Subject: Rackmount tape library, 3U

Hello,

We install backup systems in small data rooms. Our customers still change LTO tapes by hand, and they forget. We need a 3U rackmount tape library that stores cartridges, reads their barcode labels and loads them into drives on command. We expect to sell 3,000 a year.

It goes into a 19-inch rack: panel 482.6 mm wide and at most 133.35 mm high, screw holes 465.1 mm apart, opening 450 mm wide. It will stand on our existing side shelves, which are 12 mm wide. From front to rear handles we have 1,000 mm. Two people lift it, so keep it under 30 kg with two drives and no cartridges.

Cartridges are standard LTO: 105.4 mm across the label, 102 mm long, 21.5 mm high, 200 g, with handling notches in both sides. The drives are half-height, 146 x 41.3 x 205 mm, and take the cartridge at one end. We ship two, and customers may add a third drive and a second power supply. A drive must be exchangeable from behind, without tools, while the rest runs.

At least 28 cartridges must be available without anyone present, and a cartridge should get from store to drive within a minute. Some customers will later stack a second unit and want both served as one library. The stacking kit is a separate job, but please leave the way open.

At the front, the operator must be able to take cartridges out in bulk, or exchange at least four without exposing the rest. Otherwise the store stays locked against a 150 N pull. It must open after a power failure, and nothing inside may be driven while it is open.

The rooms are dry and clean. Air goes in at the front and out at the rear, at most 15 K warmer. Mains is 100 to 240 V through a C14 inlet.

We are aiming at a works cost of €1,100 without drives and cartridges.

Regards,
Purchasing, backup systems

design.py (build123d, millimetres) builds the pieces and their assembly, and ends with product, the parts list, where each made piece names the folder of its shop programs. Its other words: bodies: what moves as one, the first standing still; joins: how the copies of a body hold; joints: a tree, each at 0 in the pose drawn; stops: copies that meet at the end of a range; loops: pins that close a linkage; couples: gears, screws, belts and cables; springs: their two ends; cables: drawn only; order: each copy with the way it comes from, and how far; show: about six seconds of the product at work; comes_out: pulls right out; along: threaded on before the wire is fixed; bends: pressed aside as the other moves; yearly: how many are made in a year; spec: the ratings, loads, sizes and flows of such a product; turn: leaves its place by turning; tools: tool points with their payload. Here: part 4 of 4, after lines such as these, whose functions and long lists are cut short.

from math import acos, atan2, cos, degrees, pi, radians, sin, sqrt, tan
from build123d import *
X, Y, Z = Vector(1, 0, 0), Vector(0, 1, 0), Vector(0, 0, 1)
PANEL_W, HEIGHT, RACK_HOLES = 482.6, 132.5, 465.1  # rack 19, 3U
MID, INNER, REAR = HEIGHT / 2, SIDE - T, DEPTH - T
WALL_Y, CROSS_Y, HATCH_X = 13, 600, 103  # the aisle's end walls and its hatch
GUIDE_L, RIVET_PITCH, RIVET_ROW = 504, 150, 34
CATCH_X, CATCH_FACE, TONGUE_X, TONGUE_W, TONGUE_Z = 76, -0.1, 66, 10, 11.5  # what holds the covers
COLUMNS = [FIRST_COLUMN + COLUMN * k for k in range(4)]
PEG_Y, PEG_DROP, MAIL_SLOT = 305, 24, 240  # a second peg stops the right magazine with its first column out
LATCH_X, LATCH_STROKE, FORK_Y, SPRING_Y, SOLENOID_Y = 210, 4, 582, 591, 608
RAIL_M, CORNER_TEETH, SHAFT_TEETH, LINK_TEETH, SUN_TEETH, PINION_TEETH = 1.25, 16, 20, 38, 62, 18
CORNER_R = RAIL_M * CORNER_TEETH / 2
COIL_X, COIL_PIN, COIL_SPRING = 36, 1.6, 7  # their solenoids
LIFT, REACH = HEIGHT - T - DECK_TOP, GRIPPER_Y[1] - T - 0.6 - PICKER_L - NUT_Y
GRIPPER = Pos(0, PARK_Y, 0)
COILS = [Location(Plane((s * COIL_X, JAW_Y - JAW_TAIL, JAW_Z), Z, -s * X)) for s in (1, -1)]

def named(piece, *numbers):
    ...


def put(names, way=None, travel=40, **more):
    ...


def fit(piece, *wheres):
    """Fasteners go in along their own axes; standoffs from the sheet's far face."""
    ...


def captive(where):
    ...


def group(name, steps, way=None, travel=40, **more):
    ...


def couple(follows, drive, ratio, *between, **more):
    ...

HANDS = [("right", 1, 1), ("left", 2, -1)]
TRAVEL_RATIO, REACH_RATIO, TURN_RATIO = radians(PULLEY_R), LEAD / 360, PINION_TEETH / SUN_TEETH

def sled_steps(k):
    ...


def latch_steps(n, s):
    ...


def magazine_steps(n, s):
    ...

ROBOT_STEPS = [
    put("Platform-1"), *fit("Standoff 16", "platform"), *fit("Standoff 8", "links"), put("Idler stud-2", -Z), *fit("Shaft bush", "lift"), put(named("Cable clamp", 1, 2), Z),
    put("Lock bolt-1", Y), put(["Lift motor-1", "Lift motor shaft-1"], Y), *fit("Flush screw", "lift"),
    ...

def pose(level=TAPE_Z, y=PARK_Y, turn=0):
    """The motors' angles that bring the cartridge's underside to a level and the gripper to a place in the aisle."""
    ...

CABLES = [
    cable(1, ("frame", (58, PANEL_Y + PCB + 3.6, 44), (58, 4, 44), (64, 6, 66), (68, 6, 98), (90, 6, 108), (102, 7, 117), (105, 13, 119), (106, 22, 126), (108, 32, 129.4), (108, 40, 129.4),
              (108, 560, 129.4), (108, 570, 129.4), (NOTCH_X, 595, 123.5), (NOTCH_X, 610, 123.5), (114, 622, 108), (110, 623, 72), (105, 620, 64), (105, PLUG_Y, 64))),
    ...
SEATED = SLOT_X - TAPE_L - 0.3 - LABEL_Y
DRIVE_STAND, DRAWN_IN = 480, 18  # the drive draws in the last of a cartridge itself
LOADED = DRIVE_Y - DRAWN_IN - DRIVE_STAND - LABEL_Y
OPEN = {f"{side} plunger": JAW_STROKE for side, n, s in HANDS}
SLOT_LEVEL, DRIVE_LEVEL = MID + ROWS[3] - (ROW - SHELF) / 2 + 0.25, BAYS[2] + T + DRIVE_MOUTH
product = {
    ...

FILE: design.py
    "couples": [
        couple("link 2", "lift motor", -1, "Link gear-2", "Motor gear-1"), couple("link 3", "lift motor", -1, "Link gear-3", "Motor gear-1"),
        couple("link 1", "link 2", -1, "Link gear-1", "Link gear-2"),
        couple("right shaft", "link 1", -LINK_TEETH / SHAFT_TEETH, "Shaft gear-1", "Link gear-1"),
        couple("left shaft", "link 3", -LINK_TEETH / SHAFT_TEETH, "Shaft gear-2", "Link gear-3"),
        *[couple("lift", f"{side} shaft", -s * radians(CORNER_R), f"Gear rail-{n + 2 * k}", f"Corner gear-{2 * n - 1 + k}") for side, n, s in HANDS for k in (0, 1)],
        {"follows": "end pulley", "drive": "travel motor", "between": ["End pulley-1", "Drive pulley-1"], "belt": "Belt-1"},
        couple("travel", "travel motor", TRAVEL_RATIO, "Carriage-1", "Drive pulley-1", belt="Belt-1"),
        couple("turn", "turn motor", TURN_RATIO, "Carriage-1", "Pinion-1"),
        couple("lead screw", "reach motor", -1, "Pinion-3", "Pinion-2"),
        couple("reach", "lead screw", -REACH_RATIO, "Lead nut-1", "Lead screw-1", starts=2),
    ],
    "springs": [spring for side, n, s in HANDS for spring in (
        {"copy": f"Latch spring-{n}", "from": ["frame", [s * LATCH_X, SOLENOID_Y, MID]], "to": [f"{side} release", [s * LATCH_X, SPRING_Y, MID]]},
        {"copy": f"Finger spring-{n}", **{end: [body, list((GRIPPER * COILS[n - 1] * Pos(0, 0, z)).position)]
                                          for end, body, z in (("from", "reach", 0), ("to", f"{side} plunger", -COIL_SPRING))}})],
    "bends": [[f"Detent comb-{comb}", f"Cartridge-{n}"] for n, comb in enumerate((1, 1, 2, 5, 5, 6, 3), 1)],
    "cables": CABLES,
    "order": [
        put("Chassis-1"), *fit("Standoff 3", "pawls"), *fit("Standoff 6", "sensors"), put(named("Magazine guide", 1, 2, 3, 4), -Y, GUIDE_L + 10), *fit("Guide rivet", "guides"),
        *group("cross wall", [put("Cross wall-1"), *fit("Standoff 8", "backplane")], Z, HEIGHT), *fit("Rivet", "cross"),
        put("Front wall-1", -Y), *fit("Flush screw", "wall"), *fit("Wall screw", "wall"),

        *[step for side, n, s in HANDS for step in [put(f"Pawl-{n}", -s * X), *latch_steps(n, s), put([*named("Rod clip", 2 * n - 1, 2 * n), f"Magazine sensor-{n}"], -s * X)]],
        *fit("Flush screw", "solenoids"), *fit("Pawl screw", "pawls"), *fit("Sensor screw", "sensors"), *fit("Rivet", "clips"),
        put(named("Gear rail", 1, 2), Y), put(named("Gear rail", 3, 4), -Y), *fit("Flush screw", "rails"),
        put(named("Cover catch", 1, 2), -Y), *fit("Small screw", "catches"), put("Spooler-1", Z, 120), *fit("Pan screw", "spooler"),
        *group("backplane", [put("Backplane-1"), put(named("Sled socket", 1, 2, 3) + named("Supply socket", 1, 2), Y),
                             put(named("Capacitor", 1, 2, 3, 4, 5), Y, 50)], Y, 260),
        put("Controller socket-1", Y), *fit("Board screw", "backplane"), put(named("Cable grommet", 1, 2), Z),
        *group("right cage", [put("Supply cage-1"), put(named("Shelf", 1, 3), X, 140), *fit("Rivet", "right shelves")], Y, 260),
        *group("left cage", [put("Controller cage-1"), put(named("Shelf", 2, 4), -X, 140), *fit("Rivet", "left shelves")], Y, 260),
        *fit("Rivet", "cages"), *fit("Flush screw", "floor"),
        *[step for side, n, s in HANDS for step in group(f"ear {n}", [put(f"Ear-{n}"), put(f"Rack screw-{n}", -Y), put(f"{side.title()} ear cap-1", -Y)], s * X)],
        *fit("Cap screw", "caps"), *fit("Flush screw", "ears"),
        *group("panel", [put("Bezel-1"), put(["Keypad-1", "Lamp strip-1"], Y),
                         *group("board", [put("Panel board-1"), put(["Display-1", "USB socket-1"], -Y)], Y), *fit("Small screw", "panel")], -Y),
        *fit("Boss screw", "bezel"),
        put("Bottom cover-1", -Y, 20, turn={"at": [0, CROSS_Y, TONGUE_Z], "axis": list(X), "angle": 2.3}),
        put("Lid-1", Z), *fit("Flush screw", "lid"),
        *group("robot", ROBOT_STEPS, Z, HEIGHT),
        put("Top cover-1", -Y, 20, turn={"at": [0, CROSS_Y, HEIGHT - TONGUE_Z], "axis": list(X), "angle": -2.3}),
        *group("controller", [
            put("Controller tray-1"), *fit("Standoff 8", "controller"),
            *group("controller board", [put("Controller board-1"), put(named("Network jack", 1, 2) + ["Service socket-1"], Z)], Y, 250),
            *fit("Board screw", "controller"), put("Controller plate-1", Y), *fit("Rivet", "controller"), *captive("controller"),
            put("Handle-3", Y), *fit("Handle screw", "controller")], Y, 250),
        *group("supply", [put(["Supply-1", "Inlet-1"]), *captive("supply")], Y, 250), *sled_steps(0), *sled_steps(1),
        put(["Drive blank-1", *named("Supply blank", 1, 2)], Y), *fit("Pan screw", "blanks"),
        *[step for side, n, s in HANDS for step in magazine_steps(n, s)],
    ],
    "show": [
        {"light": True, "move": {"right release": LATCH_STROKE}, "seconds": 0.2},
        {"move": {"right magazine": MAIL_SLOT}, "seconds": 0.8}, {"move": {"right magazine": 0}, "seconds": 0.7}, {"move": {"right release": 0}, "seconds": 0.2},
        {"move": pose(SLOT_LEVEL, COLUMNS[2], -90), "seconds": 0.9}, {"move": {"reach motor": SEATED / REACH_RATIO}, "seconds": 0.6},
        {"move": {"reach motor": 0}, "seconds": 0.6}, {"move": pose(DRIVE_LEVEL, DRIVE_STAND), "seconds": 0.9},
        {"move": {"reach motor": LOADED / REACH_RATIO}, "seconds": 0.6}, {"move": OPEN, "seconds": 0.2},
        {"move": {"reach motor": 0, "tape": LOADED + DRAWN_IN}, "seconds": 0.7},
    ],
    "spec": {
        "size": [PANEL_W, None, HEIGHT], "grams": 26000, "volts": 230, "watts": 110,
        "mates": [["Ear-1", "rack 19 3U"], ["Sled plate-1", "fan 40 seat"], ["Inlet-1", "C14"], ["Network jack-1", "RJ45 jack"], ["Optical module-1", "LC adapter"]],
        "swap": {"pull": list(Y), "grip": "Handle-1", "release": "thumbscrew 1", "tools": False, "undo": named("Thumbscrew", 1, 2)},
        "work": [{"drive": "lift motor", "by": "motor", "out": "lift", "travel": LIFT, "newtons": 10, "rated": 1000},
                 {"drive": "reach motor", "by": "motor", "out": "reach", "travel": REACH, "newtons": 10, "rated": 40}],
        "loads": [{"joint": f"{side} magazine", "newtons": 150} for side, n, s in HANDS],
        "air": {"in": list(-Y), "watts": 110, "rise": 15},
    },
}
